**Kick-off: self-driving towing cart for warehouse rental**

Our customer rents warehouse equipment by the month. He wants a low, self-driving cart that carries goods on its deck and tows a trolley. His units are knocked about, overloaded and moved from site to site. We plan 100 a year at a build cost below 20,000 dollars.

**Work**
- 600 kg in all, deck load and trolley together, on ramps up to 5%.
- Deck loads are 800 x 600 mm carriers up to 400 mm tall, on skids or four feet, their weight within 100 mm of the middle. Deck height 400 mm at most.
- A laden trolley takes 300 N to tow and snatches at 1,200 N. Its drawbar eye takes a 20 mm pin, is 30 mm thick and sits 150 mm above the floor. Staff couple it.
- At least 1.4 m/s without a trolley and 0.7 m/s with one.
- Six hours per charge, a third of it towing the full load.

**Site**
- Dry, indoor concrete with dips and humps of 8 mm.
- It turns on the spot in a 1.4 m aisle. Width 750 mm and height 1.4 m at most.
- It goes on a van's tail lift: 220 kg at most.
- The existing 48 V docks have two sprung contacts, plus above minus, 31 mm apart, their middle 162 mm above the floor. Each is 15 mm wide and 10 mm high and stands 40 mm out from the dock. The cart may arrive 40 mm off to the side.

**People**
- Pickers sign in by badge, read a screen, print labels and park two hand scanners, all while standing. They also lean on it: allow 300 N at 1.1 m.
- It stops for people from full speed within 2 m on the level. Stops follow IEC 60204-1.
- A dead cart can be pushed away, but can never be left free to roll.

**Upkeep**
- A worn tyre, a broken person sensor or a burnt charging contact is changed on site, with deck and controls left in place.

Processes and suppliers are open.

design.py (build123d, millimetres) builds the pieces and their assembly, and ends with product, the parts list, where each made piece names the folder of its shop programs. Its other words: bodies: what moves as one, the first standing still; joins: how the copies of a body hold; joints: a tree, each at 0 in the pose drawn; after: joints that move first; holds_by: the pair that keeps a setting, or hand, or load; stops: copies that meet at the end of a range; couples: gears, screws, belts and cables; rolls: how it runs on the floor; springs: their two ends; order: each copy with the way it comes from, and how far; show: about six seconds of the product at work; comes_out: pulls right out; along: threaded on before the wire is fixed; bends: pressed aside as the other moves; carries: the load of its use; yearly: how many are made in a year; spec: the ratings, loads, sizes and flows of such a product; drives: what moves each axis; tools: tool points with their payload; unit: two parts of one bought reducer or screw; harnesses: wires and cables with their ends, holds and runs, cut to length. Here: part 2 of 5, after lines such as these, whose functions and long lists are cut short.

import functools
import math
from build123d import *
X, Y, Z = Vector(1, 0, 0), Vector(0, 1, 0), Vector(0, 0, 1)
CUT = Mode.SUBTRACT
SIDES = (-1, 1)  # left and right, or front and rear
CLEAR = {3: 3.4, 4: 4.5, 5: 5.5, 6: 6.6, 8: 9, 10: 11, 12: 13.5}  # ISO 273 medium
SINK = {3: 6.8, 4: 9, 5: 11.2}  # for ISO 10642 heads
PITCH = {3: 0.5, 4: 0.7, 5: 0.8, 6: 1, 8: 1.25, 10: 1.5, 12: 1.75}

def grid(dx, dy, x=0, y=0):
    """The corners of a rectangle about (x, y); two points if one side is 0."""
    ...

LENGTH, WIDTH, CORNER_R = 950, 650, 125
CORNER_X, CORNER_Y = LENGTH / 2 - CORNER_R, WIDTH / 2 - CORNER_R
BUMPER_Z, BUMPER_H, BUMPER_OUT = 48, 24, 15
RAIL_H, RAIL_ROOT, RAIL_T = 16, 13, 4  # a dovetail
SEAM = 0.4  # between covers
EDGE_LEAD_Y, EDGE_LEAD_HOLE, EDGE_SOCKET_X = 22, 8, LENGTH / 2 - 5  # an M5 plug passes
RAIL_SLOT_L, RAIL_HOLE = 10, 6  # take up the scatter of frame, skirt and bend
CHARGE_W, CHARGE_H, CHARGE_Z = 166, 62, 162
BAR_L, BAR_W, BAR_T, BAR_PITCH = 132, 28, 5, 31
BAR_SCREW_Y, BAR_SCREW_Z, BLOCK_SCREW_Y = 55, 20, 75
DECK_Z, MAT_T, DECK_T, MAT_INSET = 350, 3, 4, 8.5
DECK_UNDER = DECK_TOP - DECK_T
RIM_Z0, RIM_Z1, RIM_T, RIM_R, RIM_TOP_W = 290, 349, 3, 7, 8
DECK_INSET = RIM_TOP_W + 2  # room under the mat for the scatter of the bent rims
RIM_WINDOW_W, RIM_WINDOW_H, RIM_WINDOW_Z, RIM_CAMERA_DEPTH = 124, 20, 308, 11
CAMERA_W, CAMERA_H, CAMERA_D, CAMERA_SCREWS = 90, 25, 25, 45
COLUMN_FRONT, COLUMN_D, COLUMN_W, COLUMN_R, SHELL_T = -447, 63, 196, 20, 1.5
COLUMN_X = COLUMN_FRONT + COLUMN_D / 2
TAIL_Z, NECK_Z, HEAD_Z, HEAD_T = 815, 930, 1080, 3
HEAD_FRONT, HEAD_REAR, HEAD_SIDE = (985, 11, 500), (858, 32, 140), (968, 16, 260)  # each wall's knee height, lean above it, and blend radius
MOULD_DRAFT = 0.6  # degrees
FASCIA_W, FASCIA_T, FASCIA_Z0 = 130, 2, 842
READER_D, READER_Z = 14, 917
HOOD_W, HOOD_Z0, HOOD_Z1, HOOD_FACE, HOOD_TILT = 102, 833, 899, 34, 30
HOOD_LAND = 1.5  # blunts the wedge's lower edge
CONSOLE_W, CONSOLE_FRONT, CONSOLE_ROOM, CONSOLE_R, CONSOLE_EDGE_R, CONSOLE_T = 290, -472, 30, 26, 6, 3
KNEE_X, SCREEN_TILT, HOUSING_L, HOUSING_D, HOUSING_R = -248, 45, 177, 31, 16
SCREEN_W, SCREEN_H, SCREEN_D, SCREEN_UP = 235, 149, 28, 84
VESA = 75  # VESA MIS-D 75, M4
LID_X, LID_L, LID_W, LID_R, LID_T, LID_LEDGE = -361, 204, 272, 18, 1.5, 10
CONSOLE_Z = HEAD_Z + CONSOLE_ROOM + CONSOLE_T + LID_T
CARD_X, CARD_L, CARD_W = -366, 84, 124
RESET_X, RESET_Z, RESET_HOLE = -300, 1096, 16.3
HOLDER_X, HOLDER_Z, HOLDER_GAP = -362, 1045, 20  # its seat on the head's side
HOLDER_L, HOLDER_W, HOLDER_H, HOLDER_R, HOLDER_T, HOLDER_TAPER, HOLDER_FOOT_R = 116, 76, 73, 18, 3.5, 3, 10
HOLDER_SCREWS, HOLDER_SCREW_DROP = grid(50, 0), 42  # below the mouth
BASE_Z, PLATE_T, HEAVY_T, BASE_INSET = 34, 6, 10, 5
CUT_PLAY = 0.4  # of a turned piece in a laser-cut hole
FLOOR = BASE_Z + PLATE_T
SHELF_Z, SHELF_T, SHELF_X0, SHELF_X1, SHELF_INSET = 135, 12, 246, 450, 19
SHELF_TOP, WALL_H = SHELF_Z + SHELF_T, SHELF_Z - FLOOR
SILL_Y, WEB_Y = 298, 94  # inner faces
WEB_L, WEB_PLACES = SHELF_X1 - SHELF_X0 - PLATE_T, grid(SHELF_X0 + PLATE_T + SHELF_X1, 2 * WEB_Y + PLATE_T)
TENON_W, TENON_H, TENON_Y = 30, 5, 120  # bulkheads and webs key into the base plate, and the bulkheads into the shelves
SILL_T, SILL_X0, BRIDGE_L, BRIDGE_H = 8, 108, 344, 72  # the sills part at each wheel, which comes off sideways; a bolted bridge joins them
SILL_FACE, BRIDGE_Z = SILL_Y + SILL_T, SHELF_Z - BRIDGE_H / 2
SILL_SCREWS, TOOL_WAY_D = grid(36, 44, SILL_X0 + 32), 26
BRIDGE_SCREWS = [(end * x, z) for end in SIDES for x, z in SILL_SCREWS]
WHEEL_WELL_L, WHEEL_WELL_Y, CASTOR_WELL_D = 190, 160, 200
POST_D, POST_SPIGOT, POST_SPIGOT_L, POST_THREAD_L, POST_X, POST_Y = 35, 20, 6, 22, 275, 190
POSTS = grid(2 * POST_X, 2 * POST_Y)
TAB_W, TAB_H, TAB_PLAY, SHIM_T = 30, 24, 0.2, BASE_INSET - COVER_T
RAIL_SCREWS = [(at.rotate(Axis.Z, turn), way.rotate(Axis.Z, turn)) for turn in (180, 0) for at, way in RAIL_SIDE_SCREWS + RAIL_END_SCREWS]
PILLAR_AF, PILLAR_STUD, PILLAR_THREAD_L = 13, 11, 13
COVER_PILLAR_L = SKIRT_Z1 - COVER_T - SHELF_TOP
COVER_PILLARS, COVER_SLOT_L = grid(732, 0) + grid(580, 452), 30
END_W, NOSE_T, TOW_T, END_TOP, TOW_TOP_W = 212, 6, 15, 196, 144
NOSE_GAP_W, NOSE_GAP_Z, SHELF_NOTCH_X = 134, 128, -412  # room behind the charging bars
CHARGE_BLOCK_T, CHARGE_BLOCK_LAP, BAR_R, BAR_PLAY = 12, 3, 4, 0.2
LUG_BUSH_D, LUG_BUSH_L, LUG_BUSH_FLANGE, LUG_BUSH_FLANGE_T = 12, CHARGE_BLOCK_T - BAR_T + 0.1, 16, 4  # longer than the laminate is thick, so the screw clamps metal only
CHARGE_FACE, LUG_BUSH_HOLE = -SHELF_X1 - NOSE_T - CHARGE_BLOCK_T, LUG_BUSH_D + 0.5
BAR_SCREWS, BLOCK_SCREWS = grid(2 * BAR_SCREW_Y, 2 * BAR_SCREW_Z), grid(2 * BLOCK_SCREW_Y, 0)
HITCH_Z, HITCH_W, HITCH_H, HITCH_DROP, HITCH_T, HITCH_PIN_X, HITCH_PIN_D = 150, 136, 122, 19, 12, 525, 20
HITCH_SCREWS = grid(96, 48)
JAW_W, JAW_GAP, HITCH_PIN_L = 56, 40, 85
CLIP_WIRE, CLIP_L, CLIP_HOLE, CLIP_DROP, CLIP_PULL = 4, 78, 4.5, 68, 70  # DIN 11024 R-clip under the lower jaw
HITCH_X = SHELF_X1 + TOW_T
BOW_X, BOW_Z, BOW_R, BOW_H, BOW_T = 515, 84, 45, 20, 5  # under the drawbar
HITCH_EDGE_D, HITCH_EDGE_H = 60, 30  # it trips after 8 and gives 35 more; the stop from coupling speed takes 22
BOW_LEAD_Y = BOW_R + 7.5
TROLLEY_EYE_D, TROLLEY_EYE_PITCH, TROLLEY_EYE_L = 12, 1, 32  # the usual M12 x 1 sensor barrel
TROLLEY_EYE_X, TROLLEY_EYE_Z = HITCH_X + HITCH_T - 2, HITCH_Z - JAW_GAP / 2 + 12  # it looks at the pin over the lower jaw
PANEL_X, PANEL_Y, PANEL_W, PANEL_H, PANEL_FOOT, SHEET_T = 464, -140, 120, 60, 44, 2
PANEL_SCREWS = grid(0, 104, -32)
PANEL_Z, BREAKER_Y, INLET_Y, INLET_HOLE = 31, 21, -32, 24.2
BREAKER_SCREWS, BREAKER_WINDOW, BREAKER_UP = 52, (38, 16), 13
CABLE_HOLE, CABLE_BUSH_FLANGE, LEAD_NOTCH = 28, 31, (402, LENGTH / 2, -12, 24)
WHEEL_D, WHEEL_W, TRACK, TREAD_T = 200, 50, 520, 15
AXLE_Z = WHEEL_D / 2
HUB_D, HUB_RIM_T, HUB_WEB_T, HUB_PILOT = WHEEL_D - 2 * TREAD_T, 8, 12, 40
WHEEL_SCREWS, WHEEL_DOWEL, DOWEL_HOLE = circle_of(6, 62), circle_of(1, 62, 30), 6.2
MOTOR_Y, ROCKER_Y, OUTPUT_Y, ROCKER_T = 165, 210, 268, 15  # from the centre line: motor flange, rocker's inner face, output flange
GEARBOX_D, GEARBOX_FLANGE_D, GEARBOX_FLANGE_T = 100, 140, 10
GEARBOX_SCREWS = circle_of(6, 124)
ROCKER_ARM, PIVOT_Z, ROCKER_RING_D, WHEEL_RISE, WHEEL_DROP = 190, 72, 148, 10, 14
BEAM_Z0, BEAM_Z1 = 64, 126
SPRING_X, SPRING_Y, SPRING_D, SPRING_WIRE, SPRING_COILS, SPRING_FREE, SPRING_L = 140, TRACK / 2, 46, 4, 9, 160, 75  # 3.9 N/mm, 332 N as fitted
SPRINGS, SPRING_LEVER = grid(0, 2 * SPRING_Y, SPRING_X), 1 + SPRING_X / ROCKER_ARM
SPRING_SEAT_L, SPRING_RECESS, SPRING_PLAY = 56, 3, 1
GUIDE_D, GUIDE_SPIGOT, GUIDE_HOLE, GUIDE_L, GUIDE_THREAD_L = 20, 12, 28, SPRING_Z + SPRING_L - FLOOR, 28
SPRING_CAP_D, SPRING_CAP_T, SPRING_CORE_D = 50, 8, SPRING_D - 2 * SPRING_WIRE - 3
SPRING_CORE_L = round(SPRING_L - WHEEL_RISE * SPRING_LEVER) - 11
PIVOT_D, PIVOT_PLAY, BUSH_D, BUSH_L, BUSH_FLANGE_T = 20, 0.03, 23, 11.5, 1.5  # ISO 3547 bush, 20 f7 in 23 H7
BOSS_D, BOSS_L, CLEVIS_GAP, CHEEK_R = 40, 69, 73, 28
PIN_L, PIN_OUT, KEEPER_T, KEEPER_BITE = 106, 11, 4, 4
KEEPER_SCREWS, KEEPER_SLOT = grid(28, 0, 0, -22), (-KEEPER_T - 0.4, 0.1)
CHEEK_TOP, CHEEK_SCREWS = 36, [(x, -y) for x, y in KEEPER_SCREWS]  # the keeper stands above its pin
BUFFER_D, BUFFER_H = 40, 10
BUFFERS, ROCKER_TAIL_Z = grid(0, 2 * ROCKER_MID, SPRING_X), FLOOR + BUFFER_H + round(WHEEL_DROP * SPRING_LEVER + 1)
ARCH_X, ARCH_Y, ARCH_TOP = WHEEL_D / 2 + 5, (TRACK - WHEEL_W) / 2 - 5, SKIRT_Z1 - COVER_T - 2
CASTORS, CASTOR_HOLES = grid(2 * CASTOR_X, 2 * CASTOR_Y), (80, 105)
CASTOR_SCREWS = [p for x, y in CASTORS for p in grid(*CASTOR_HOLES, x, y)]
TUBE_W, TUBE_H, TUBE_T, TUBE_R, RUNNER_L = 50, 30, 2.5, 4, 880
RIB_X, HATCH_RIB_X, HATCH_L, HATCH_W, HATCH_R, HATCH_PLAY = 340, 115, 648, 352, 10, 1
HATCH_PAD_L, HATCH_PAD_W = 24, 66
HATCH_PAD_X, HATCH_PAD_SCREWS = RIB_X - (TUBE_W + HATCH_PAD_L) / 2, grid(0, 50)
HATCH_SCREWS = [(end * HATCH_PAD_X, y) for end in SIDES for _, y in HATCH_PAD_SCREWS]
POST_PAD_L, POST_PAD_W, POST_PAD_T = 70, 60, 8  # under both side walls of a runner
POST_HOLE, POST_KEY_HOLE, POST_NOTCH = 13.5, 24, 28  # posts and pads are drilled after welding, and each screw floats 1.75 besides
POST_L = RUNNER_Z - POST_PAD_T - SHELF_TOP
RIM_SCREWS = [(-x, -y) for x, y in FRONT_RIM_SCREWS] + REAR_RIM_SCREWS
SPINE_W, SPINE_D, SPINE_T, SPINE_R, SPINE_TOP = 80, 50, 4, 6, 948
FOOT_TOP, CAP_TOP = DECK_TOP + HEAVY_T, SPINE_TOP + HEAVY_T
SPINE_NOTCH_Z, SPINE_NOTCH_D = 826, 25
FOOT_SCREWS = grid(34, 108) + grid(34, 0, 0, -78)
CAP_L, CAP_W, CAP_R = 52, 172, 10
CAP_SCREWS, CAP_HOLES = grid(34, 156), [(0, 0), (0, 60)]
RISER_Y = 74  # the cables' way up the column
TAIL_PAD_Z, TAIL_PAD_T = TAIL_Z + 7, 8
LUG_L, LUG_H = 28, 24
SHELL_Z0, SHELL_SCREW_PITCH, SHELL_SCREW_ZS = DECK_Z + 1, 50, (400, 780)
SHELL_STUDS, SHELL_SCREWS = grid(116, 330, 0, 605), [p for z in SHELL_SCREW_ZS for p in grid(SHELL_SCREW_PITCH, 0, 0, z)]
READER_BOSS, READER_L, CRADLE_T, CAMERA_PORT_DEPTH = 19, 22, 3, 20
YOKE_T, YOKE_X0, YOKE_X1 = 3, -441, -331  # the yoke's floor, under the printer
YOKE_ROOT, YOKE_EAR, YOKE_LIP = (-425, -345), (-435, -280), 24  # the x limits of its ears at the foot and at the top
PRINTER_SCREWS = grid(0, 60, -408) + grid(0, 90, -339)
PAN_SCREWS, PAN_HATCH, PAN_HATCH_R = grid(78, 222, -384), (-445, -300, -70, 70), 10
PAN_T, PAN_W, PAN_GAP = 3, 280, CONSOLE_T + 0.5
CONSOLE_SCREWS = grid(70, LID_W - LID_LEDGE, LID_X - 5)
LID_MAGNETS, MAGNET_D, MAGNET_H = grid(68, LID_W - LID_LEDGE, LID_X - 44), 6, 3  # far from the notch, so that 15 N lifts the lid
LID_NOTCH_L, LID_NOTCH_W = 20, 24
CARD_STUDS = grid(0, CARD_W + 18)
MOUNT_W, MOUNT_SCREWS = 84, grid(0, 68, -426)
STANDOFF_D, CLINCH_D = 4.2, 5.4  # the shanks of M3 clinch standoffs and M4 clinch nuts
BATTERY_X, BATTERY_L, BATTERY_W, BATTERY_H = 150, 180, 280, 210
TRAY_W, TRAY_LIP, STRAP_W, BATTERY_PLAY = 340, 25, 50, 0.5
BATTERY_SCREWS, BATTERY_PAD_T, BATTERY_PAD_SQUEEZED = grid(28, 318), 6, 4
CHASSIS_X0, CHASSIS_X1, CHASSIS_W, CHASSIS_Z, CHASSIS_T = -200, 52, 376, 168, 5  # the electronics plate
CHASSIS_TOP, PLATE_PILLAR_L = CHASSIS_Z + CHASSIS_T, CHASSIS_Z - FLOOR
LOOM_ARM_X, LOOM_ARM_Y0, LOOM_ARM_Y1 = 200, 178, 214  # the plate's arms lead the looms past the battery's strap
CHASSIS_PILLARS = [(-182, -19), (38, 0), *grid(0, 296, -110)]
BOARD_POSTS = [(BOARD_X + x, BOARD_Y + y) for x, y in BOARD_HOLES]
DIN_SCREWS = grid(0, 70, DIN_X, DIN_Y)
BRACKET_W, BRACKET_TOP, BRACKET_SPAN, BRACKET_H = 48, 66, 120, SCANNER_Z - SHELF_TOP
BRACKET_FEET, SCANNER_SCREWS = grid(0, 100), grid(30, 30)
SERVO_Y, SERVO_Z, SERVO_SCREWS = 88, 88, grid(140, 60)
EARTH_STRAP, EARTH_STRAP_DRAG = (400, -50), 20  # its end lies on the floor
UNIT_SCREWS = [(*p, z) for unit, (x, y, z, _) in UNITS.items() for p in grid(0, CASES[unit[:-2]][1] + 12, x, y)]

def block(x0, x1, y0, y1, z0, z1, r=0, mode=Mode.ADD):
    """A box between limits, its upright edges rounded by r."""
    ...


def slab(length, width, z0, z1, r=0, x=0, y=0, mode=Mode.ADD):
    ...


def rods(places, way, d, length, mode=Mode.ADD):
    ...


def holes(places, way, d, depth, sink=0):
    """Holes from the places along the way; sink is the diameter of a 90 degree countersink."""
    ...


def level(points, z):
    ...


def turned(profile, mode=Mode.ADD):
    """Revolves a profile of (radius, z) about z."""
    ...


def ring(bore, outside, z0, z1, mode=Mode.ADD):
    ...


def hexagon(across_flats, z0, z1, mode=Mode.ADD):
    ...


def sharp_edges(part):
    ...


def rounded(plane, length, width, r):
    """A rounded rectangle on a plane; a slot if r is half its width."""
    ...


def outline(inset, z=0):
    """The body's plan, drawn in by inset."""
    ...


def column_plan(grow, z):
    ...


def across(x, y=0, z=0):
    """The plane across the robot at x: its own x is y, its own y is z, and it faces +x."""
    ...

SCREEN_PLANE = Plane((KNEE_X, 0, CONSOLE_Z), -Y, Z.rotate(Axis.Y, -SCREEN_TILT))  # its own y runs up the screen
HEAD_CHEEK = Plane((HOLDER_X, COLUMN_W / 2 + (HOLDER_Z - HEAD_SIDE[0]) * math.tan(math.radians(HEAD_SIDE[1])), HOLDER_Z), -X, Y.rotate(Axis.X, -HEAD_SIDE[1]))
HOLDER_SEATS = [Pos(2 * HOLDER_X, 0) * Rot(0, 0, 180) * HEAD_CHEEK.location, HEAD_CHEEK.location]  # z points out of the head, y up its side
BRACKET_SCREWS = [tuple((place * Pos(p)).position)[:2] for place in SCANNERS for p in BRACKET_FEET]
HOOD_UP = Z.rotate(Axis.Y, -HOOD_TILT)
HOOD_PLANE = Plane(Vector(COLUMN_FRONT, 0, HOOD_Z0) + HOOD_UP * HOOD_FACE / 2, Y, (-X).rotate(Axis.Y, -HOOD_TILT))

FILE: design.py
def make_camera_hood():
    peak = Vector(COLUMN_FRONT, 0, HOOD_Z0) + HOOD_UP * HOOD_FACE
    with BuildPart() as hood:
        with BuildSketch(Plane.XZ):
            Polygon((COLUMN_FRONT, HOOD_Z0), (COLUMN_FRONT, HOOD_Z1), (COLUMN_FRONT - FASCIA_T, HOOD_Z1), (peak.X, peak.Z), align=None)
            with Locations((COLUMN_FRONT, HOOD_Z0)):
                Rectangle(HOOD_LAND, HOOD_Z1 - HOOD_Z0, align=(Align.MAX, Align.MIN))
        extrude(amount=HOOD_W / 2, both=True)
        fillet(hood.edges().filter_by(Axis.Y).sort_by(Axis.X)[0], 3)
        with BuildSketch(across(COLUMN_FRONT, 0, FASCIA_Z0)) as panel:
            Rectangle(FASCIA_W, NECK_Z - SEAM - FASCIA_Z0, align=(Align.CENTER, Align.MIN))
            fillet(panel.vertices().group_by(Axis.Y)[0], 10)
        extrude(amount=-FASCIA_T)
        extrude(rounded(HOOD_PLANE, CAMERA_W + 5, CAMERA_H + 5, CAMERA_H), amount=-CAMERA_D - CRADLE_T)  # the camera's cradle
        extrude(rounded(HOOD_PLANE, CAMERA_W + 0.6, CAMERA_H + 0.6, CAMERA_H), amount=-CAMERA_D, mode=CUT)
        with Locations(HOOD_PLANE.location * Pos(CAMERA_W / 2, 0, -CAMERA_PORT_DEPTH)):
            Box(12, 15, 9, mode=CUT)  # for its plug
        holes([HOOD_PLANE.from_local_coords(p) for p in level(grid(CAMERA_SCREWS, 0), -CAMERA_D)], -HOOD_PLANE.z_dir, CLEAR[3], CRADLE_T)
        rods([(COLUMN_FRONT, 0, READER_Z)], X, READER_BOSS, 10)
        holes([(COLUMN_FRONT - FASCIA_T, 0, READER_Z)], X, READER_D + 0.2, 10 + FASCIA_T)
    return hood.part


def console_side_view(inset, below=0):
    """Desk and screen housing from the side, top and ends drawn in by inset, the underside lowered by below."""
    up, out = SCREEN_PLANE.y_dir, SCREEN_PLANE.z_dir
    face_top = SCREEN_PLANE.origin + up * (HOUSING_L - inset) - out * inset
    back_top = face_top - out * (HOUSING_D - inset + below)
    top, bottom = CONSOLE_Z - inset - (LID_T if inset > 0 else 0), HEAD_Z - below
    knee, heel = face_top - up * ((face_top.Z - top) / up.Z), back_top - up * ((back_top.Z - bottom) / up.Z)
    with BuildSketch(Plane.XZ) as view:
        Polygon((-LENGTH, top), (-LENGTH, bottom), *[(p.X, p.Z) for p in (heel, back_top, face_top, knee)], align=None)
        fillet(view.vertices().sort_by_distance((knee.X, knee.Z))[0], 10 + abs(inset))
        fillet(view.vertices().sort_by_distance((heel.X, heel.Z))[0], 2 * PAN_T + below)
    return view.sketch


def console_form(inset):
    """The console as a solid, drawn in by inset on all faces but the underside."""
    out = SCREEN_PLANE.z_dir
    with BuildPart() as form:
        extrude(console_side_view(inset), amount=CONSOLE_W, both=True)
        extrude(rounded(Plane.XY.offset(HEAD_Z), -2 * (CONSOLE_FRONT + inset), CONSOLE_W - 2 * inset, CONSOLE_R - inset), amount=HOUSING_L, taper=MOULD_DRAFT, mode=Mode.INTERSECT)
        fillet([e for e in form.edges().filter_by(GeomType.LINE) if abs((e % 0).dot(out)) > 0.99], HOUSING_R - inset)
        fillet([e for e in sharp_edges(form.part) if (e @ 0.5).Z > HEAD_Z + 1 and ((e @ 0.5) - SCREEN_PLANE.origin).dot(out) > -HOUSING_D / 2], CONSOLE_EDGE_R - inset)
    return form.part


def lid_recess():
    """The lid's seat in the desk, with the hatch and the magnets' pockets."""
    with BuildPart() as recess:
        extrude(rounded(Plane((LID_X, 0, CONSOLE_Z - LID_T)), LID_L + 1, LID_W + 1, LID_R + 0.5), amount=LID_T + 1, taper=3)
        extrude(rounded(Plane((LID_X, 0, CONSOLE_Z - LID_T)), LID_L - 2 * LID_LEDGE, LID_W - 2 * LID_LEDGE - 4, LID_R - LID_LEDGE), amount=-CONSOLE_T, taper=3)
        extrude(rounded(Plane((LID_X + (LID_L - LID_NOTCH_L) / 2, 0, CONSOLE_Z - LID_T)), LID_NOTCH_L, LID_NOTCH_W, 4), amount=-CONSOLE_T, taper=3)  # a fingertip hooks under the lid
        rods(level(LID_MAGNETS, CONSOLE_Z - LID_T), -Z, MAGNET_D + 0.1, CONSOLE_T)
    return recess.part


def screen_window():
    return rounded(Plane(SCREEN_PLANE.location * Pos(0, SCREEN_UP)), SCREEN_W + 1, SCREEN_H + 1, 4.5)


def make_console():
    with BuildPart() as console:
        add(console_form(0))
        add(console_form(CONSOLE_T), mode=CUT)
        add(lid_recess(), mode=CUT)
        extrude(screen_window(), amount=-CONSOLE_T, mode=CUT)
        holes(level(CONSOLE_SCREWS, CONSOLE_Z - LID_T), -Z, CLEAR[3], CONSOLE_T, SINK[3])
        for side in SIDES:  # the reset button, and opposite it the brakes' release key
            holes([(RESET_X, side * CONSOLE_W / 2, RESET_Z)], Y * -side, RESET_HOLE, CONSOLE_T + 1)
    return console.part


def make_console_lid():
    with BuildPart() as lid:
        with BuildSketch():
            RectangleRounded(LID_L, LID_W, LID_R)
            with Locations((CARD_X - LID_X, 0)):
                RectangleRounded(CARD_L + 1, CARD_W + 1, 6.5, mode=CUT)
                with Locations(*CARD_STUDS):
                    Circle(2, mode=CUT)
            with Locations((LID_L / 2, 0)):
                RectangleRounded(2 * LID_NOTCH_L, LID_NOTCH_W, 8, mode=CUT)  # for a fingertip
        extrude(amount=LID_T)
    return lid.part


def holder_form(inset):
    with BuildPart() as form:
        extrude(rounded(Plane.XY, HOLDER_L - 2 * inset, HOLDER_W - 2 * inset, HOLDER_R - inset), amount=inset - HOLDER_H, taper=HOLDER_TAPER)
        fillet(form.edges().group_by(Axis.Z)[0], HOLDER_FOOT_R - inset)
    return form.part


HOLDER_BACK = Plane(Vector(0, -HOLDER_W / 2) - Z.rotate(Axis.X, HOLDER_TAPER) * HOLDER_SCREW_DROP, -X, Y.rotate(Axis.X, HOLDER_TAPER))


def make_holder():
    """A cup for a hand scanner, its mouth at z = 0."""
    with BuildPart() as holder:
        add(holder_form(0))
        add(holder_form(HOLDER_T), mode=CUT)
        holes([HOLDER_BACK.from_local_coords(p) for p in HOLDER_SCREWS], HOLDER_BACK.z_dir, CLEAR[4], 2 * HOLDER_T)
    return holder.part


def make_holder_block():
    with BuildPart() as spacer:
        extrude(rounded(Plane.XY, 74, 42, 12), amount=HOLDER_GAP)
        holes(HOLDER_SCREWS, Z, CLEAR[4], HOLDER_GAP)
    return spacer.part


# ---------------------------------------------------------------- Welded frame
def tapped(taps, thickness):
    for size, points in taps.items():
        holes(points, Z, size, thickness)


def unit_screws(z):
    return [(x, y) for x, y, height in UNIT_SCREWS if height == z]


def at_end(points, end):
    return [p for p in points if p[0] * end > 0]


BASE_TAPS = {8: BUFFERS, 6: [(BATTERY_X + x, y) for x, y in BATTERY_SCREWS], 4: unit_screws(FLOOR) + [EARTH_STRAP]}
FRONT_SHELF_TAPS = {10: at_end(CASTOR_SCREWS, -1), 6: at_end(COVER_PILLARS, -1), 5: at_end(BRACKET_SCREWS, -1), 4: at_end(unit_screws(SHELF_TOP), -1)}
PANEL_FEET = [(PANEL_X + x, PANEL_Y + y) for x, y in PANEL_SCREWS]
REAR_SHELF_TAPS = {10: at_end(CASTOR_SCREWS, 1), 6: at_end(COVER_PILLARS, 1), 5: at_end(BRACKET_SCREWS, 1) + PANEL_FEET, 4: at_end(unit_screws(SHELF_TOP), 1)}
BULKHEAD_TAPS = {4: [(side * SERVO_Y + y, SERVO_Z - FLOOR + z) for side in SIDES for y, z in SERVO_SCREWS]}
NOSE_TAPS = {4: grid(2 * BLOCK_SCREW_Y, 0, 0, CHARGE_Z - FLOOR)}
TAB_TAPS, SILL_TAPS = {5: [(0, 0)]}, {8: SILL_SCREWS}
TOW_TAPS = {12: [(y, HITCH_Z - FLOOR + z) for y, z in HITCH_SCREWS]}


def make_base_plate():
    with BuildPart() as plate:
        with BuildSketch():
            add(outline(BASE_INSET))
            with Locations(*CASTORS):
                Circle(CASTOR_WELL_D / 2, mode=CUT)
            with Locations(*grid(0, WIDTH)):
                RectangleRounded(WHEEL_WELL_L, WIDTH - 2 * WHEEL_WELL_Y, 6, mode=CUT)
            with Locations(*grid(2 * (CORNER_X - 20), 0)), GridLocations(16, 0, 5, 1):
                SlotOverall(100, 7, rotation=90, mode=CUT)  # vents
            for at, way in RAIL_SCREWS:
                with Locations(at - way * BASE_INSET - Z * BUMPER_Z):
                    Rectangle(TAB_W + TAB_PLAY, 2 * HEAVY_T, rotation=90 * round(way.X), mode=CUT)  # locates a skirt tab
            for places, turn in ((WEB_PLACES, 0), (grid(2 * SHELF_X0 + PLATE_T, 2 * TENON_Y), 90)):
                with Locations(*places):
                    Rectangle(TENON_W + TAB_PLAY, PLATE_T + TAB_PLAY, rotation=turn, mode=CUT)
            with Locations(*SPRINGS):
                Circle((GUIDE_SPIGOT + CUT_PLAY) / 2, mode=CUT)
        extrude(amount=PLATE_T)
        holes(CHASSIS_PILLARS, Z, CLEAR[5], PLATE_T)
        tapped(BASE_TAPS, PLATE_T)
    return plate.part


def shelf_plan(end):
    with BuildSketch() as plan:
        add(outline(SHELF_INSET))
        with Locations((end * (SHELF_X0 + SHELF_X1) / 2, 0)):
            Rectangle(SHELF_X1 - SHELF_X0, WIDTH, mode=Mode.INTERSECT)
        with Locations(*at_end(POSTS, end)):
            Circle((POST_SPIGOT + CUT_PLAY) / 2, mode=CUT)
        with Locations(*grid(0, 2 * TENON_Y, end * SHELF_X0)):
            Rectangle(2 * PLATE_T + TAB_PLAY, TENON_W + TAB_PLAY, mode=CUT)
    return plan.sketch


def make_front_shelf():
    with BuildPart() as shelf:
        extrude(shelf_plan(-1), amount=SHELF_T)
        block(-LENGTH / 2, SHELF_NOTCH_X, -NOSE_GAP_W / 2, NOSE_GAP_W / 2, 0, SHELF_T, 6, CUT)
        tapped(FRONT_SHELF_TAPS, SHELF_T)
    return shelf.part


def make_rear_shelf():
    with BuildPart() as shelf:
        extrude(shelf_plan(1), amount=SHELF_T)
        block(*LEAD_NOTCH, 0, SHELF_T, 6, CUT)  # for the trolley sensor and the safety edges' leads
        tapped(REAR_SHELF_TAPS, SHELF_T)
    return shelf.part


def wall(length, tenons, window_l=0):
    """An upright plate of the frame with its tenons and a lightening slot; y = 0 is its lower edge."""
    with BuildSketch() as side:
        Rectangle(length, WALL_H, align=(Align.CENTER, Align.MIN))
        with Locations(*tenons):
            Rectangle(TENON_W, 2 * TENON_H)
        if window_l:
            with Locations((0, WALL_H / 2)):
                SlotOverall(window_l, 45, mode=CUT)
    return side.sketch


BULKHEAD_TENONS = grid(2 * TENON_Y, WALL_H, 0, WALL_H / 2)


def make_front_bulkhead():
    with BuildPart() as bulkhead:
        extrude(wall(2 * SILL_Y, BULKHEAD_TENONS), amount=PLATE_T)
        tapped(BULKHEAD_TAPS, PLATE_T)
    return bulkhead.part


def make_rear_bulkhead():
    with BuildPart() as bulkhead:
        extrude(wall(2 * SILL_Y, BULKHEAD_TENONS, 140), amount=PLATE_T)
    return bulkhead.part


def make_sill():
    """About the middle of its bridge."""
    with BuildPart() as sill:
        block(SILL_X0, SHELF_X0 + PLATE_T, FLOOR - BRIDGE_Z, BRIDGE_H / 2, 0, SILL_T)
        holes([(ROCKER_ARM, PIVOT_Z - BRIDGE_Z)], Z, TOOL_WAY_D, SILL_T)  # drill, reamer and drift reach the pivot through it
        tapped(SILL_TAPS, SILL_T)
    return sill.part


def make_bridge():
    with BuildPart() as bridge:
        slab(BRIDGE_L, BRIDGE_H, 0, PLATE_T, 8)
        holes(BRIDGE_SCREWS, Z, CLEAR[8], PLATE_T)
    return bridge.part


ARCH_SIDE = [(ARCH_X, ARCH_Y), (ARCH_X, SILL_FACE + SHEET_T / 2), (BRIDGE_L / 2, SILL_FACE + SHEET_T / 2)]
ARCH_LINE = [(-x, y) for x, y in reversed(ARCH_SIDE)] + ARCH_SIDE


def make_wheel_arch():
    """Walls the tyre off from the bay. Its flanges lie under the bridge, so it stays when bridge and wheel come off."""
    with BuildPart() as arch:
        extrude(folded(Plane.XY.offset(FLOOR + 1), ARCH_LINE), amount=ARCH_TOP - FLOOR - 1, dir=Z)
        block(-BRIDGE_L, BRIDGE_L, SILL_Y, WIDTH, SHELF_Z, ARCH_TOP, mode=CUT)
        with BuildSketch(Plane((0, ARCH_Y, FLOOR), X, -Y)):
            SlotCenterToCenter(2 * (AXLE_Z + WHEEL_RISE - FLOOR), GEARBOX_D + 8, rotation=90)
        extrude(amount=SHEET_T, both=True, mode=CUT)
        holes([(x, SILL_FACE, BRIDGE_Z + z) for x, z in BRIDGE_SCREWS], Y, CLEAR[8] + 1, SHEET_T)
    return arch.part


def make_web():
    with BuildPart() as web:
        extrude(wall(WEB_L, [(0, 0)], 110), amount=PLATE_T)
    return web.part


def make_nose_plate():
    with BuildPart() as plate:
        block(-END_W / 2, END_W / 2, 0, END_TOP - FLOOR, 0, NOSE_T)
        fillet(plate.edges().filter_by(Axis.Z).group_by(Axis.Y)[-1], 8)
        block(-NOSE_GAP_W / 2, NOSE_GAP_W / 2, NOSE_GAP_Z - FLOOR, END_TOP, 0, NOSE_T, 4, CUT)
        slab(16, 36, 0, NOSE_T, 6, -EDGE_LEAD_Y, mode=CUT)
        tapped(NOSE_TAPS, NOSE_T)
    return plate.part


def make_tow_plate():
    with BuildPart() as plate:
        block(-END_W / 2, END_W / 2, 0, WALL_H, 0, TOW_T)
        block(-TOW_TOP_W / 2, TOW_TOP_W / 2, WALL_H / 2, END_TOP - FLOOR, 0, TOW_T, 8)
        slab(16, 36, 0, TOW_T, 6, EDGE_LEAD_Y, mode=CUT)
        holes([(BOW_LEAD_Y, BOW_Z - FLOOR)], Z, 16, TOW_T)
        holes([(0, TROLLEY_EYE_Z - FLOOR)], Z, TROLLEY_EYE_D, TOW_T)
        tapped(TOW_TAPS, TOW_T)
    return plate.part


def make_cheek():
    """One side of a rocker's clevis, about the pivot."""
    with BuildPart() as cheek:
        block(ROCKER_ARM - SHELF_X0, CHEEK_R, FLOOR - PIVOT_Z, CHEEK_TOP, 0, HEAVY_T)
        fillet(cheek.edges().filter_by(Axis.Z).sort_by_distance((CHEEK_R, CHEEK_TOP))[0], HEAVY_T)
        holes([(0, 0)], Z, PIVOT_D, HEAVY_T)
        tapped({6: CHEEK_SCREWS}, HEAVY_T)
    return cheek.part


def make_skirt_tab():
    with BuildPart() as tab:
        slab(TAB_W, TAB_H, 0, HEAVY_T, y=BASE_Z + TAB_H / 2 - BUMPER_Z)
        fillet(tab.edges().filter_by(Axis.Z).group_by(Axis.Y)[-1], 4)
        tapped(TAB_TAPS, HEAVY_T)
    return tab.part


def make_tab_shim():
    """Hard self-adhesive rubber; the fitter takes it 1, 2 or 3 thick, as the skirt measures."""
    with BuildPart() as shim:
        slab(TAB_W - 4, RAIL_H, 0, SHIM_T, 3)
        holes([(0, 0)], Z, RAIL_HOLE, SHIM_T)
    return shim.part


def welded_post(d, spigot_d, length, thread_l):
    r, spigot = d / 2, spigot_d / 2
    with BuildPart() as post:
        turned([(0, -POST_SPIGOT_L), (spigot - 1, -POST_SPIGOT_L), (spigot, 1 - POST_SPIGOT_L), (spigot, 0), (r, 0), (r, length - 1), (r - 1, length), (0, length)])
        blind_thread(10, length, thread_l)
    return post.part


def make_post():
    return welded_post(POST_D, POST_SPIGOT, POST_L, POST_THREAD_L)


def make_spring_guide():
    return welded_post(GUIDE_D, GUIDE_SPIGOT, GUIDE_L, GUIDE_THREAD_L)


def blind_thread(d, top, depth):
    """A tapped hole down the z axis, with its core hole and the drill's point."""
    core = d - PITCH[d]
    bottom = top - depth - 4 * PITCH[d]
    turned([(0, top), (0, bottom - 0.18 * core), (core / 2, bottom), (core / 2, top - depth), (d / 2, top - depth), (d / 2, top)], CUT)


def stud(d, length):
    """The profile of a threaded end that hangs from z = 0, with its chamfer and relief."""
    root, relief = d / 2 - 0.7 * PITCH[d], 2
    return [(0, -length), (root, -length), (d / 2, d / 2 - root - length), (d / 2, -relief), (root, -relief), (root, 0)]


def make_cover_pillar():
    with BuildPart() as pillar:
        hexagon(PILLAR_AF, 0, COVER_PILLAR_L)
        turned(stud(6, PILLAR_STUD) + [(0, 0)])
        blind_thread(5, COVER_PILLAR_L, PILLAR_THREAD_L)
    return pillar.part


def make_plate_pillar():
    """Tapped at both ends, about its middle."""
    with BuildPart() as pillar:
        hexagon(PILLAR_AF, 0, PLATE_PILLAR_L / 2)
        blind_thread(5, PLATE_PILLAR_L / 2, PILLAR_THREAD_L)
        mirror(about=Plane.XY)
    return pillar.part


# ---------------------------------------------------------------- Hitch
def make_hitch_plate():
    with BuildPart() as plate:
        slab(HITCH_W, HITCH_H, 0, HITCH_T, 6, y=-HITCH_DROP)
        holes([(BOW_LEAD_Y, BOW_Z - HITCH_Z)], Z, 12, HITCH_T)
        holes([(0, TROLLEY_EYE_Z - HITCH_Z)], Z, TROLLEY_EYE_D + 3, HITCH_T)
        holes(HITCH_SCREWS, Z, CLEAR[12], HITCH_T)
    return plate.part


def make_hitch_jaw():
    with BuildPart() as jaw:
        with BuildSketch():
            Rectangle(HITCH_PIN_X - HITCH_X - HITCH_T, JAW_W, align=(Align.MAX, Align.CENTER))
            Circle(JAW_W / 2)
            Circle(HITCH_PIN_D / 2 + 0.5, mode=CUT)
        extrude(amount=HEAVY_T)
    return jaw.part


def bow_path(start):
    """Round the outside of the hitch's bow, from its left leg."""
    with BuildLine(Plane.XY.offset(BOW_Z)) as path:
        Line((start, -BOW_R), (BOW_X, -BOW_R))
        CenterArc((BOW_X, 0), BOW_R, -90, 180)
        Line((BOW_X, BOW_R), (start, BOW_R))
    return path.wire()


def make_hitch_bow():
    start = HITCH_X + HITCH_T
    with BuildPart() as bow:
        with BuildSketch(across(start, -BOW_R, BOW_Z)):
            Rectangle(BOW_T, BOW_H, align=(Align.MIN, Align.CENTER))
        sweep(path=bow_path(start))
    return bow.part


def make_hitch_edge():
    start = HITCH_X + HITCH_T + BOW_T  # clear of the weld
    with BuildPart() as edge:
        with BuildSketch(across(start, -BOW_R, BOW_Z)) as section:
            with Locations((BOW_T, 0)):
                Rectangle(HITCH_EDGE_D + BOW_T, HITCH_EDGE_H, align=(Align.MAX, Align.CENTER))
            Rectangle(BOW_T, BOW_H, align=(Align.MIN, Align.CENTER), mode=CUT)  # its lips lie over and under the bow
            fillet(section.vertices().group_by(Axis.X)[0], 12)
        sweep(path=bow_path(start))
        sockets("Hitch edge")
    return edge.part


HITCH_SHANK = [(HITCH_PIN_D / 2 - 3, -HITCH_PIN_L), (HITCH_PIN_D / 2, 3 - HITCH_PIN_L), (HITCH_PIN_D / 2, 0), (16, 0), (16, 4)]
HITCH_GRIP = [(16, 5), (8, 21), (8, 26), (16, 42), (16, 46), (14, 48)]


def make_hitch_pin():
    with BuildPart() as pin:
        turned([(0, -HITCH_PIN_L), *HITCH_SHANK, *HITCH_GRIP, (0, HITCH_GRIP[-1][1])])
        holes([(0, -HITCH_PIN_D / 2, -CLIP_DROP)], Y, CLIP_HOLE, HITCH_PIN_D)
    return pin.part


# ---------------------------------------------------------------- Rockers and drive wheels
def rocker_outline():
    """The rocker from the side, about the wheel's axle."""
    step, tail = (SPRING_X + side * SPRING_SEAT_L / 2 for side in SIDES)
    beam = [(0, BEAM_Z1), (-ROCKER_ARM, PIVOT_Z + CHEEK_R), (-ROCKER_ARM, PIVOT_Z - CHEEK_R), (0, BEAM_Z0), (0, ROCKER_TAIL_Z), (tail, ROCKER_TAIL_Z), (tail, AXLE_Z), (step, AXLE_Z), (step, BEAM_Z1)]
    with BuildSketch() as side:
        Circle(ROCKER_RING_D / 2)
        Polygon(*[(x, z - AXLE_Z) for x, z in beam], align=None)
        fillet(side.vertices().filter_by(lambda v: abs(v.X) < ROCKER_RING_D / 2), 30)
        with Locations((-ROCKER_ARM, PIVOT_Z - AXLE_Z)):
            Circle(CHEEK_R)
        with Locations((0, -GEARBOX_FLANGE_D / 2)):
            Rectangle(ROCKER_RING_D, ROCKER_T, align=(Align.CENTER, Align.MAX), mode=CUT)
    return side.sketch


def make_rocker_plate():
    with BuildPart() as plate:
        extrude(rocker_outline(), amount=ROCKER_T)
        holes([(0, 0)], Z, GEARBOX_D, ROCKER_T)  # H7
        holes([(-ROCKER_ARM, PIVOT_Z - AXLE_Z)], Z, BOSS_D + CUT_PLAY, ROCKER_T)
        tapped({8: GEARBOX_SCREWS}, ROCKER_T)
    return plate.part


def make_pivot_boss():
    with BuildPart() as boss:
        ring(BUSH_D, BOSS_D, -BOSS_L / 2, BOSS_L / 2)
        chamfer(boss.edges().filter_by(GeomType.CIRCLE), 1)
    return boss.part


def make_spring_seat():
    """On the rocker's tail, about the spring; the rocker lies toward -y."""
    with BuildPart() as seat:
        block(-SPRING_SEAT_L / 2, SPRING_SEAT_L / 2, ROCKER_Y - SPRING_Y - 6, SPRING_SEAT_L / 2, 0, HEAVY_T, 5)
        holes([(0, 0, HEAVY_T)], -Z, SPRING_D + SPRING_PLAY, SPRING_RECESS)
        holes([(0, 0)], Z, GUIDE_HOLE, HEAVY_T)
    return seat.part


def make_rocker_spring():
    with BuildPart() as spring:
        ring(SPRING_D - 2 * SPRING_WIRE, SPRING_D, 0, SPRING_L)
    return spring.part


def make_spring_cap():
    """Its screw draws it down on the guide's end, which is z = 0; its core leads the spring and backs the bump ring."""
    bore, core, flange = GUIDE_D / 2 + 0.25, SPRING_CORE_D / 2, SPRING_CAP_D / 2
    with BuildPart() as cap:
        turned([(CLEAR[10] / 2, 0), (bore, 0), (bore, -SPRING_CORE_L), (core - 1, -SPRING_CORE_L), (core, 1 - SPRING_CORE_L), (core, 0), (flange, 0), (flange, SPRING_CAP_T - 1),
                (flange - 1, SPRING_CAP_T), (CLEAR[10] / 2, SPRING_CAP_T)])
    return cap.part


def make_bump_ring():
    with BuildPart() as bump:
        ring(GUIDE_D + 1, SPRING_CORE_D - 1, 0, BUFFER_H)
    return bump.part


def make_pivot_pin():
    with BuildPart() as pin:
        rods([(0, 0, -PIN_OUT)], Z, PIVOT_D - PIVOT_PLAY, PIN_L)
        chamfer(pin.edges().filter_by(GeomType.CIRCLE), 1)
        block(-PIVOT_D, PIVOT_D, -PIVOT_D, KEEPER_BITE - PIVOT_D / 2, *KEEPER_SLOT, mode=CUT)  # the keeper's slot
    return pin.part


def make_keeper():
    with BuildPart() as keeper:
        block(-24, 24, -32, KEEPER_BITE - PIVOT_D / 2 - 0.1, 0, KEEPER_T, 3)
        holes(KEEPER_SCREWS, Z, CLEAR[6], KEEPER_T)
    return keeper.part


HUB_WEB_Z = OUTPUT_Y - (TRACK - WHEEL_W) / 2
HUB_BORE = HUB_D - 2 * HUB_RIM_T


def make_wheel_hub():
    with BuildPart() as hub:
        ring(HUB_BORE, HUB_D, 0, WHEEL_W)
        chamfer(hub.edges().filter_by(GeomType.CIRCLE).group_by(SortBy.RADIUS)[0], 1)
        ring(HUB_PILOT, HUB_BORE, HUB_WEB_Z, HUB_WEB_Z + HUB_WEB_T)  # H7 on the gearbox's pilot
        chamfer(hub.edges().filter_by(GeomType.CIRCLE).group_by(SortBy.RADIUS)[0].sort_by(Axis.Z)[0], 1)
        holes(WHEEL_SCREWS, Z, CLEAR[8], WHEEL_W)
        holes(WHEEL_DOWEL, Z, DOWEL_HOLE, WHEEL_W)
    return hub.part


def make_tyre():
    with BuildPart() as tyre:
        turned([(HUB_D / 2, 0), (WHEEL_D / 2 - 0.5, 0), (WHEEL_D / 2, WHEEL_W / 2), (WHEEL_D / 2 - 0.5, WHEEL_W), (HUB_D / 2, WHEEL_W)])
        fillet(tyre.edges().filter_by(GeomType.CIRCLE).group_by(SortBy.RADIUS)[1], 4)
    return tyre.part


# ---------------------------------------------------------------- Charging plate
def bar_outline(y=0, grow=0):
    return rounded(Plane((0, y, 0)), BAR_L + 2 * grow, BAR_W + 2 * grow, BAR_R + grow)

def make_charging_block():
    """The insulator; its face is z = 0."""
    with BuildPart() as carrier:
        slab(CHARGE_W + 2 * CHARGE_BLOCK_LAP, CHARGE_H + 2 * CHARGE_BLOCK_LAP, -CHARGE_BLOCK_T, 0)
        for side in SIDES:
            extrude(bar_outline(side * BAR_PITCH / 2, BAR_PLAY), amount=-BAR_T, mode=CUT)
        holes(BAR_SCREWS[:2], -Z, LUG_BUSH_HOLE, CHARGE_BLOCK_T)
        holes(BAR_SCREWS[2:], -Z, CLEAR[5], CHARGE_BLOCK_T)
        holes(BLOCK_SCREWS, -Z, CLEAR[4], CHARGE_BLOCK_T, SINK[4])
    return carrier.part


BAR_HOLES = grid(2 * BAR_SCREW_Y, 0, 0, BAR_SCREW_Z - BAR_PITCH / 2)


def make_charging_bar():
    with BuildPart() as bar:
        extrude(bar_outline(), amount=BAR_T)
        holes(level(BAR_HOLES, BAR_T), -Z, CLEAR[5], BAR_T, SINK[5])
    return bar.part


def make_lug_bush():
    """Copper from the back of a bar, through the block, to the cable's lug"""
    with BuildPart() as bush:
        ring(CLEAR[5], LUG_BUSH_D, 0, LUG_BUSH_L)
        chamfer(bush.edges().group_by(Axis.Z)[0].sort_by(SortBy.RADIUS)[-1], 0.3)
        ring(CLEAR[5], LUG_BUSH_FLANGE, LUG_BUSH_L, LUG_BUSH_L + LUG_BUSH_FLANGE_T)
    return bush.part


# ---------------------------------------------------------------- Trays and brackets
def folded(plane, middle_line, thickness=SHEET_T):
    """The section of sheet bent along a line through its middle, with an inside radius of one thickness."""
    with BuildSketch(plane) as section:
        with BuildLine():
            FilletPolyline(*middle_line, radius=1.5 * thickness)
        trace(line_width=thickness)
    return section.sketch


def hat(top, height, span):
    """The middle line of a strap with two feet; sizes are outside."""
    half = [(span / 2, SHEET_T / 2), ((top - SHEET_T) / 2, SHEET_T / 2), ((top - SHEET_T) / 2, height - SHEET_T / 2)]
    return half + [(-y, z) for y, z in reversed(half)]


TRAY_X = (BATTERY_L + SHEET_T) / 2 + BATTERY_PLAY
TRAY_LINE = [(-TRAY_X, TRAY_LIP), (-TRAY_X, SHEET_T / 2), (TRAY_X, SHEET_T / 2), (TRAY_X, TRAY_LIP)]
STRAP_LINE = hat(BATTERY_W + 2 * (SHEET_T + BATTERY_PLAY), BATTERY_H + BATTERY_PAD_SQUEEZED + SHEET_T, TRAY_W)
BRACKET_LINE = hat(BRACKET_TOP, BRACKET_H, BRACKET_SPAN)
PANEL_LINE = [(-PANEL_FOOT, SHEET_T / 2), (-SHEET_T / 2, SHEET_T / 2), (-SHEET_T / 2, PANEL_H)]


def make_scanner_bracket():
    with BuildPart() as bracket:
        extrude(folded(Plane.YZ, BRACKET_LINE), amount=BRACKET_W / 2, both=True)
        holes(BRACKET_FEET, Z, CLEAR[5], SHEET_T)
        holes(SCANNER_SCREWS, Z, CLEAR[4], BRACKET_H)
    return bracket.part


def make_battery_tray():
    with BuildPart() as tray:
        extrude(folded(Plane.XZ, TRAY_LINE), amount=BATTERY_W / 2, both=True)
        slab(STRAP_W, TRAY_W, 0, SHEET_T)
        holes(BATTERY_SCREWS, Z, CLEAR[6], SHEET_T)
    return tray.part


def make_battery_strap():
    with BuildPart() as strap:
        extrude(folded(Plane.YZ, STRAP_LINE), amount=STRAP_W / 2, both=True)
        holes(BATTERY_SCREWS, Z, CLEAR[6], SHEET_T)
    return strap.part


def make_battery_pad():
    with BuildPart() as pad:
        slab(STRAP_W - 4, BATTERY_W - 20, 0, BATTERY_PAD_T, 4)
    return pad.part


def panel_cutouts():
    with BuildSketch() as cutouts:
        with Locations((BREAKER_Y, BREAKER_UP)):
            RectangleRounded(*BREAKER_WINDOW, 1)
            with Locations(*grid(BREAKER_SCREWS, 0)):
                Circle(CLEAR[3] / 2)
        with Locations((INLET_Y, 0)):
            Circle(INLET_HOLE / 2)
    return cutouts.sketch


def make_service_panel():
    with BuildPart() as panel:
        extrude(folded(Plane.XZ, PANEL_LINE), amount=PANEL_W / 2, both=True)
        with BuildSketch(across(0, 0, PANEL_Z)):
            add(panel_cutouts())
        extrude(amount=-SHEET_T, mode=CUT)
        holes(PANEL_SCREWS, Z, CLEAR[5], SHEET_T)
    return panel.part


CHASSIS_TAPS = {4: unit_screws(CHASSIS_TOP) + DIN_SCREWS}


def make_electronics_plate():
    right = [(CHASSIS_X1, BATTERY_W / 2 + 8), (CHASSIS_X1 + 50, LOOM_ARM_Y0), (LOOM_ARM_X, LOOM_ARM_Y0), (LOOM_ARM_X, LOOM_ARM_Y1), (CHASSIS_X1 + 30, LOOM_ARM_Y1),
             (CHASSIS_X1, CHASSIS_W / 2), (CHASSIS_X0, CHASSIS_W / 2)]
    with BuildPart() as plate:
        with BuildSketch() as plan:
            Polygon(*right, *[(x, -y) for x, y in reversed(right)], align=None)
            fillet(plan.vertices(), 8)
        extrude(amount=CHASSIS_T)
        holes(CHASSIS_PILLARS, Z, CLEAR[5], CHASSIS_T)
        holes(BOARD_POSTS, Z, STANDOFF_D, CHASSIS_T)
        tapped(CHASSIS_TAPS, CHASSIS_T)
    return plate.part


# ---------------------------------------------------------------- Under the mat
FOOT_PLACES = [(COLUMN_X + x, y) for x, y in FOOT_SCREWS]
DECK_TAPS, PAD_TAPS, CAP_TAPS = {4: RIM_SCREWS}, {8: FOOT_PLACES, 4: MOUNT_SCREWS}, {6: CAP_SCREWS}
HATCH_PAD_TAPS = {4: HATCH_PAD_SCREWS}
RIB_L = 2 * POST_Y - TUBE_W
HATCH_RIB_L = RIB_L - 6


def make_deck_plate():
    with BuildPart() as plate:
        extrude(outline(DECK_INSET), amount=DECK_T)
        slab(HATCH_L + 2 * HATCH_PLAY, HATCH_W + 2 * HATCH_PLAY, 0, DECK_T, HATCH_R + HATCH_PLAY, mode=CUT)
        holes([(COLUMN_X, RISER_Y)], Z, CABLE_HOLE + 2, DECK_T)
        for end in SIDES:
            slab(POST_NOTCH, 2 * POST_Y + POST_NOTCH, 0, DECK_T, 10, end * POST_X, mode=CUT)
        holes(FOOT_PLACES, Z, CLEAR[8], DECK_T)
        tapped(DECK_TAPS, DECK_T)
    return plate.part


def make_deck_hatch():
    """Lies on the runners and end ribs, over battery and electronics."""
    with BuildPart() as hatch:
        slab(HATCH_L, HATCH_W, 0, DECK_T, HATCH_R)
        holes(grid(440, 44), Z, 24, DECK_T)  # for fingers
        holes(level(HATCH_SCREWS, DECK_T), -Z, CLEAR[4], DECK_T, SINK[4])
    return hatch.part


def make_hatch_pad():
    with BuildPart() as pad:
        slab(HATCH_PAD_L, HATCH_PAD_W, 0, HEAVY_T, 4)
        tapped(HATCH_PAD_TAPS, HEAVY_T)
    return pad.part


def box_tube(plane, width, height, thickness, r):
    with BuildSketch(plane) as section:
        RectangleRounded(width, height, r)
        RectangleRounded(width - 2 * thickness, height - 2 * thickness, r - thickness, mode=CUT)
    return section.sketch


def make_runner():
    with BuildPart() as runner:
        extrude(box_tube(Plane.YZ, TUBE_W, TUBE_H, TUBE_T, TUBE_R), amount=RUNNER_L / 2, both=True)
        holes(grid(2 * POST_X, 0), Z, POST_KEY_HOLE, TUBE_H)
        holes(grid(2 * POST_X, 0), -Z, POST_HOLE, TUBE_H)
    return runner.part


def make_post_pad():
    with BuildPart() as pad:
        slab(POST_PAD_L, POST_PAD_W, 0, POST_PAD_T, 6)
        holes([(0, 0)], Z, POST_HOLE, POST_PAD_T)
    return pad.part


def make_deck_rib():
    with BuildPart() as rib:
        extrude(box_tube(Plane.YZ, TUBE_W, TUBE_H, TUBE_T, TUBE_R), amount=RIB_L / 2, both=True)
    return rib.part


def make_hatch_rib():
    with BuildPart() as rib:
        extrude(box_tube(Plane.YZ, TUBE_W, TUBE_H, TUBE_T, TUBE_R), amount=HATCH_RIB_L / 2, both=True)
    return rib.part


def make_column_pad():
    with BuildPart() as pad:
        block(COLUMN_FRONT, -RIB_X - TUBE_W / 2, -RIB_L / 2, RIB_L / 2, 0, HEAVY_T, 3)
        holes([(COLUMN_X, RISER_Y)], Z, CABLE_HOLE, HEAVY_T)
        tapped(PAD_TAPS, HEAVY_T)
    return pad.part


def make_camera_mount():
    """Lines the rim's window and carries the camera behind it. Its origin is the middle of the window."""
    back, roof, top = RIM_CAMERA_DEPTH + CAMERA_D, CAMERA_H / 2 + 0.3, DECK_UNDER - HEAVY_T - RIM_WINDOW_Z
    screws = [(x + LENGTH / 2, y, top) for x, y in MOUNT_SCREWS]
    with BuildPart() as mount:
        extrude(rounded(across(0), RIM_WINDOW_W - 1, RIM_WINDOW_H - 1, RIM_WINDOW_H), amount=RIM_CAMERA_DEPTH - 0.3)
        block(RIM_T + 1, RIM_CAMERA_DEPTH - 0.3, -MOUNT_W / 2, MOUNT_W / 2, 0, roof)
        block(RIM_T + 1, back + CRADLE_T, -MOUNT_W / 2, MOUNT_W / 2, roof, roof + CRADLE_T)
        block(back, back + CRADLE_T, -MOUNT_W / 2, MOUNT_W / 2, -8, top)
        block(back, screws[0][0] + 8, -MOUNT_W / 2, MOUNT_W / 2, top - CRADLE_T, top)
        loft([rounded(across(x), width, RIM_WINDOW_H - 4, RIM_WINDOW_H) for x, width in ((0, RIM_WINDOW_W - 4), (RIM_CAMERA_DEPTH, CAMERA_W - 4))], mode=CUT)
        holes([(back, y, 0) for y, _ in grid(CAMERA_SCREWS, 0)], X, CLEAR[3], CRADLE_T)
        holes(screws, -Z, CLEAR[4], CRADLE_T)
    return mount.part


# ---------------------------------------------------------------- Inside the column and the head
def make_spine():
    with BuildPart() as spine:
        extrude(box_tube(Plane.XY, SPINE_D, SPINE_W, SPINE_T, SPINE_R), amount=SPINE_TOP - FOOT_TOP)
        block(-SPINE_D, SPINE_NOTCH_D - SPINE_D / 2, -SPINE_W, SPINE_W, SPINE_NOTCH_Z - FOOT_TOP, SPINE_TOP, mode=CUT)  # room for camera and reader
    return spine.part


def make_spine_foot():
    with BuildPart() as foot:
        extrude(column_plan(-SHELL_T - 0.8, 0), amount=HEAVY_T)
        holes([(0, RISER_Y)], Z, CABLE_HOLE, HEAVY_T)
        holes(FOOT_SCREWS, Z, CLEAR[8], HEAVY_T)
    return foot.part


def make_spine_cap():
    with BuildPart() as cap:
        slab(CAP_L, CAP_W, 0, HEAVY_T, CAP_R)
        holes(CAP_HOLES, Z, CABLE_HOLE, HEAVY_T)
        tapped(CAP_TAPS, HEAVY_T)
    return cap.part


SPINE_PAD_TAPS = {4: grid(SHELL_SCREW_PITCH, 0)}


def screw_pad(height, thickness):
    with BuildPart() as pad:
        slab(SHELL_SCREW_PITCH + 16, height, 0, thickness, 4)
        tapped(SPINE_PAD_TAPS, thickness)
    return pad.part


def make_spine_pad():
    """Takes two screws of the rear shell."""
    return screw_pad(LUG_H, HEAVY_T)


def make_tail_pad():
    """Takes the two screws of the head's tail."""
    return screw_pad(2 * (TAIL_PAD_Z - TAIL_Z), TAIL_PAD_T)


def make_spine_lug():
    """About its hole; the spine lies toward -x."""
    root = SPINE_W / 2 - SHELL_STUDS[-1][0]
    with BuildPart() as lug:
        block(root, root + LUG_L, -LUG_H / 2, LUG_H / 2, 0, HEAVY_T)
        fillet(lug.edges().filter_by(Axis.Z).group_by(Axis.X)[-1], 6)
        holes([(0, 0)], Z, CLEAR[5], HEAVY_T)
    return lug.part


YOKE_CHEEK = HEAD_CHEEK.offset(-HEAD_T - YOKE_T / 2)
YOKE_SIDE = [(YOKE_CHEEK.origin.Y + (z - YOKE_CHEEK.origin.Z) * math.tan(math.radians(HEAD_SIDE[1])), z) for z in (CAP_TOP + YOKE_T / 2, HEAD_Z - YOKE_T / 2)]
YOKE_SIDE.append((YOKE_SIDE[1][0] - YOKE_LIP, YOKE_SIDE[1][1]))
YOKE_LINE = [(-y, z) for y, z in reversed(YOKE_SIDE)] + YOKE_SIDE
YOKE_SCREWS = [(COLUMN_X + x, y) for x, y in CAP_SCREWS]
YOKE_FLARE = (-75, 20, 27)  # up the head's side from the holder's screws: an ear starts to widen, is wide, and nears its lip


def make_yoke():
    """Stands on the spine and carries head, holders, printer and console."""
    flank = list(zip((YOKE_ROOT, YOKE_EAR, YOKE_EAR), YOKE_FLARE))
    with BuildPart() as yoke:
        extrude(folded(across(YOKE_EAR[0]), YOKE_LINE, YOKE_T), amount=YOKE_EAR[1] - YOKE_EAR[0], dir=X)
        split(bisect_by=Plane.XY.offset(HOLDER_Z + 23))
        extrude(folded(across(YOKE_ROOT[0]), YOKE_LINE, YOKE_T), amount=YOKE_ROOT[1] - YOKE_ROOT[0], dir=X)
        with BuildSketch(YOKE_CHEEK):
            Polygon(*[(HOLDER_X - xs[0], up) for xs, up in flank], *[(HOLDER_X - xs[1], up) for xs, up in reversed(flank)], align=None)
        mirror(extrude(amount=YOKE_T / 2, both=True), Plane.XZ)
        block(YOKE_X0, YOKE_X1, -CAP_W / 2, CAP_W / 2, CAP_TOP, CAP_TOP + YOKE_T, CAP_R)
        holes(level(YOKE_SCREWS, CAP_TOP), Z, CLEAR[6], YOKE_T)
        holes([(COLUMN_X + x, y, CAP_TOP) for x, y in CAP_HOLES], Z, CABLE_BUSH_FLANGE + 2, YOKE_T)
        holes(level(PRINTER_SCREWS, CAP_TOP), Z, 4, YOKE_T)
        holes(level(PAN_SCREWS, HEAD_Z), -Z, CLINCH_D, YOKE_T)
        with Locations(*HOLDER_SEATS), Locations(*HOLDER_SCREWS):
            Cylinder(CLEAR[5] / 2, 5 * HEAD_T, mode=CUT)
    return yoke.part


PAN_TIP = SCREEN_PLANE.from_local_coords((0, HOUSING_L - PAN_GAP, PAN_T / 2 - HOUSING_D))
PAN_HEEL = PAN_TIP - SCREEN_PLANE.y_dir * ((PAN_TIP.Z - HEAD_Z - PAN_T / 2) / SCREEN_PLANE.y_dir.Z)
PAN_LINE = [(CONSOLE_FRONT + PAN_GAP, PAN_HEEL.Z), (PAN_HEEL.X, PAN_HEEL.Z), (PAN_TIP.X, PAN_TIP.Z)]
VESA_SCREWS = [SCREEN_PLANE.from_local_coords(p) for p in level(grid(VESA, VESA, 0, SCREEN_UP), -HOUSING_D)]
BEZEL_PROPS = [SCREEN_PLANE.from_local_coords(p) for p in level(grid(SCREEN_W + 23, 0, 0, HOUSING_L - 27), -HOUSING_D)]
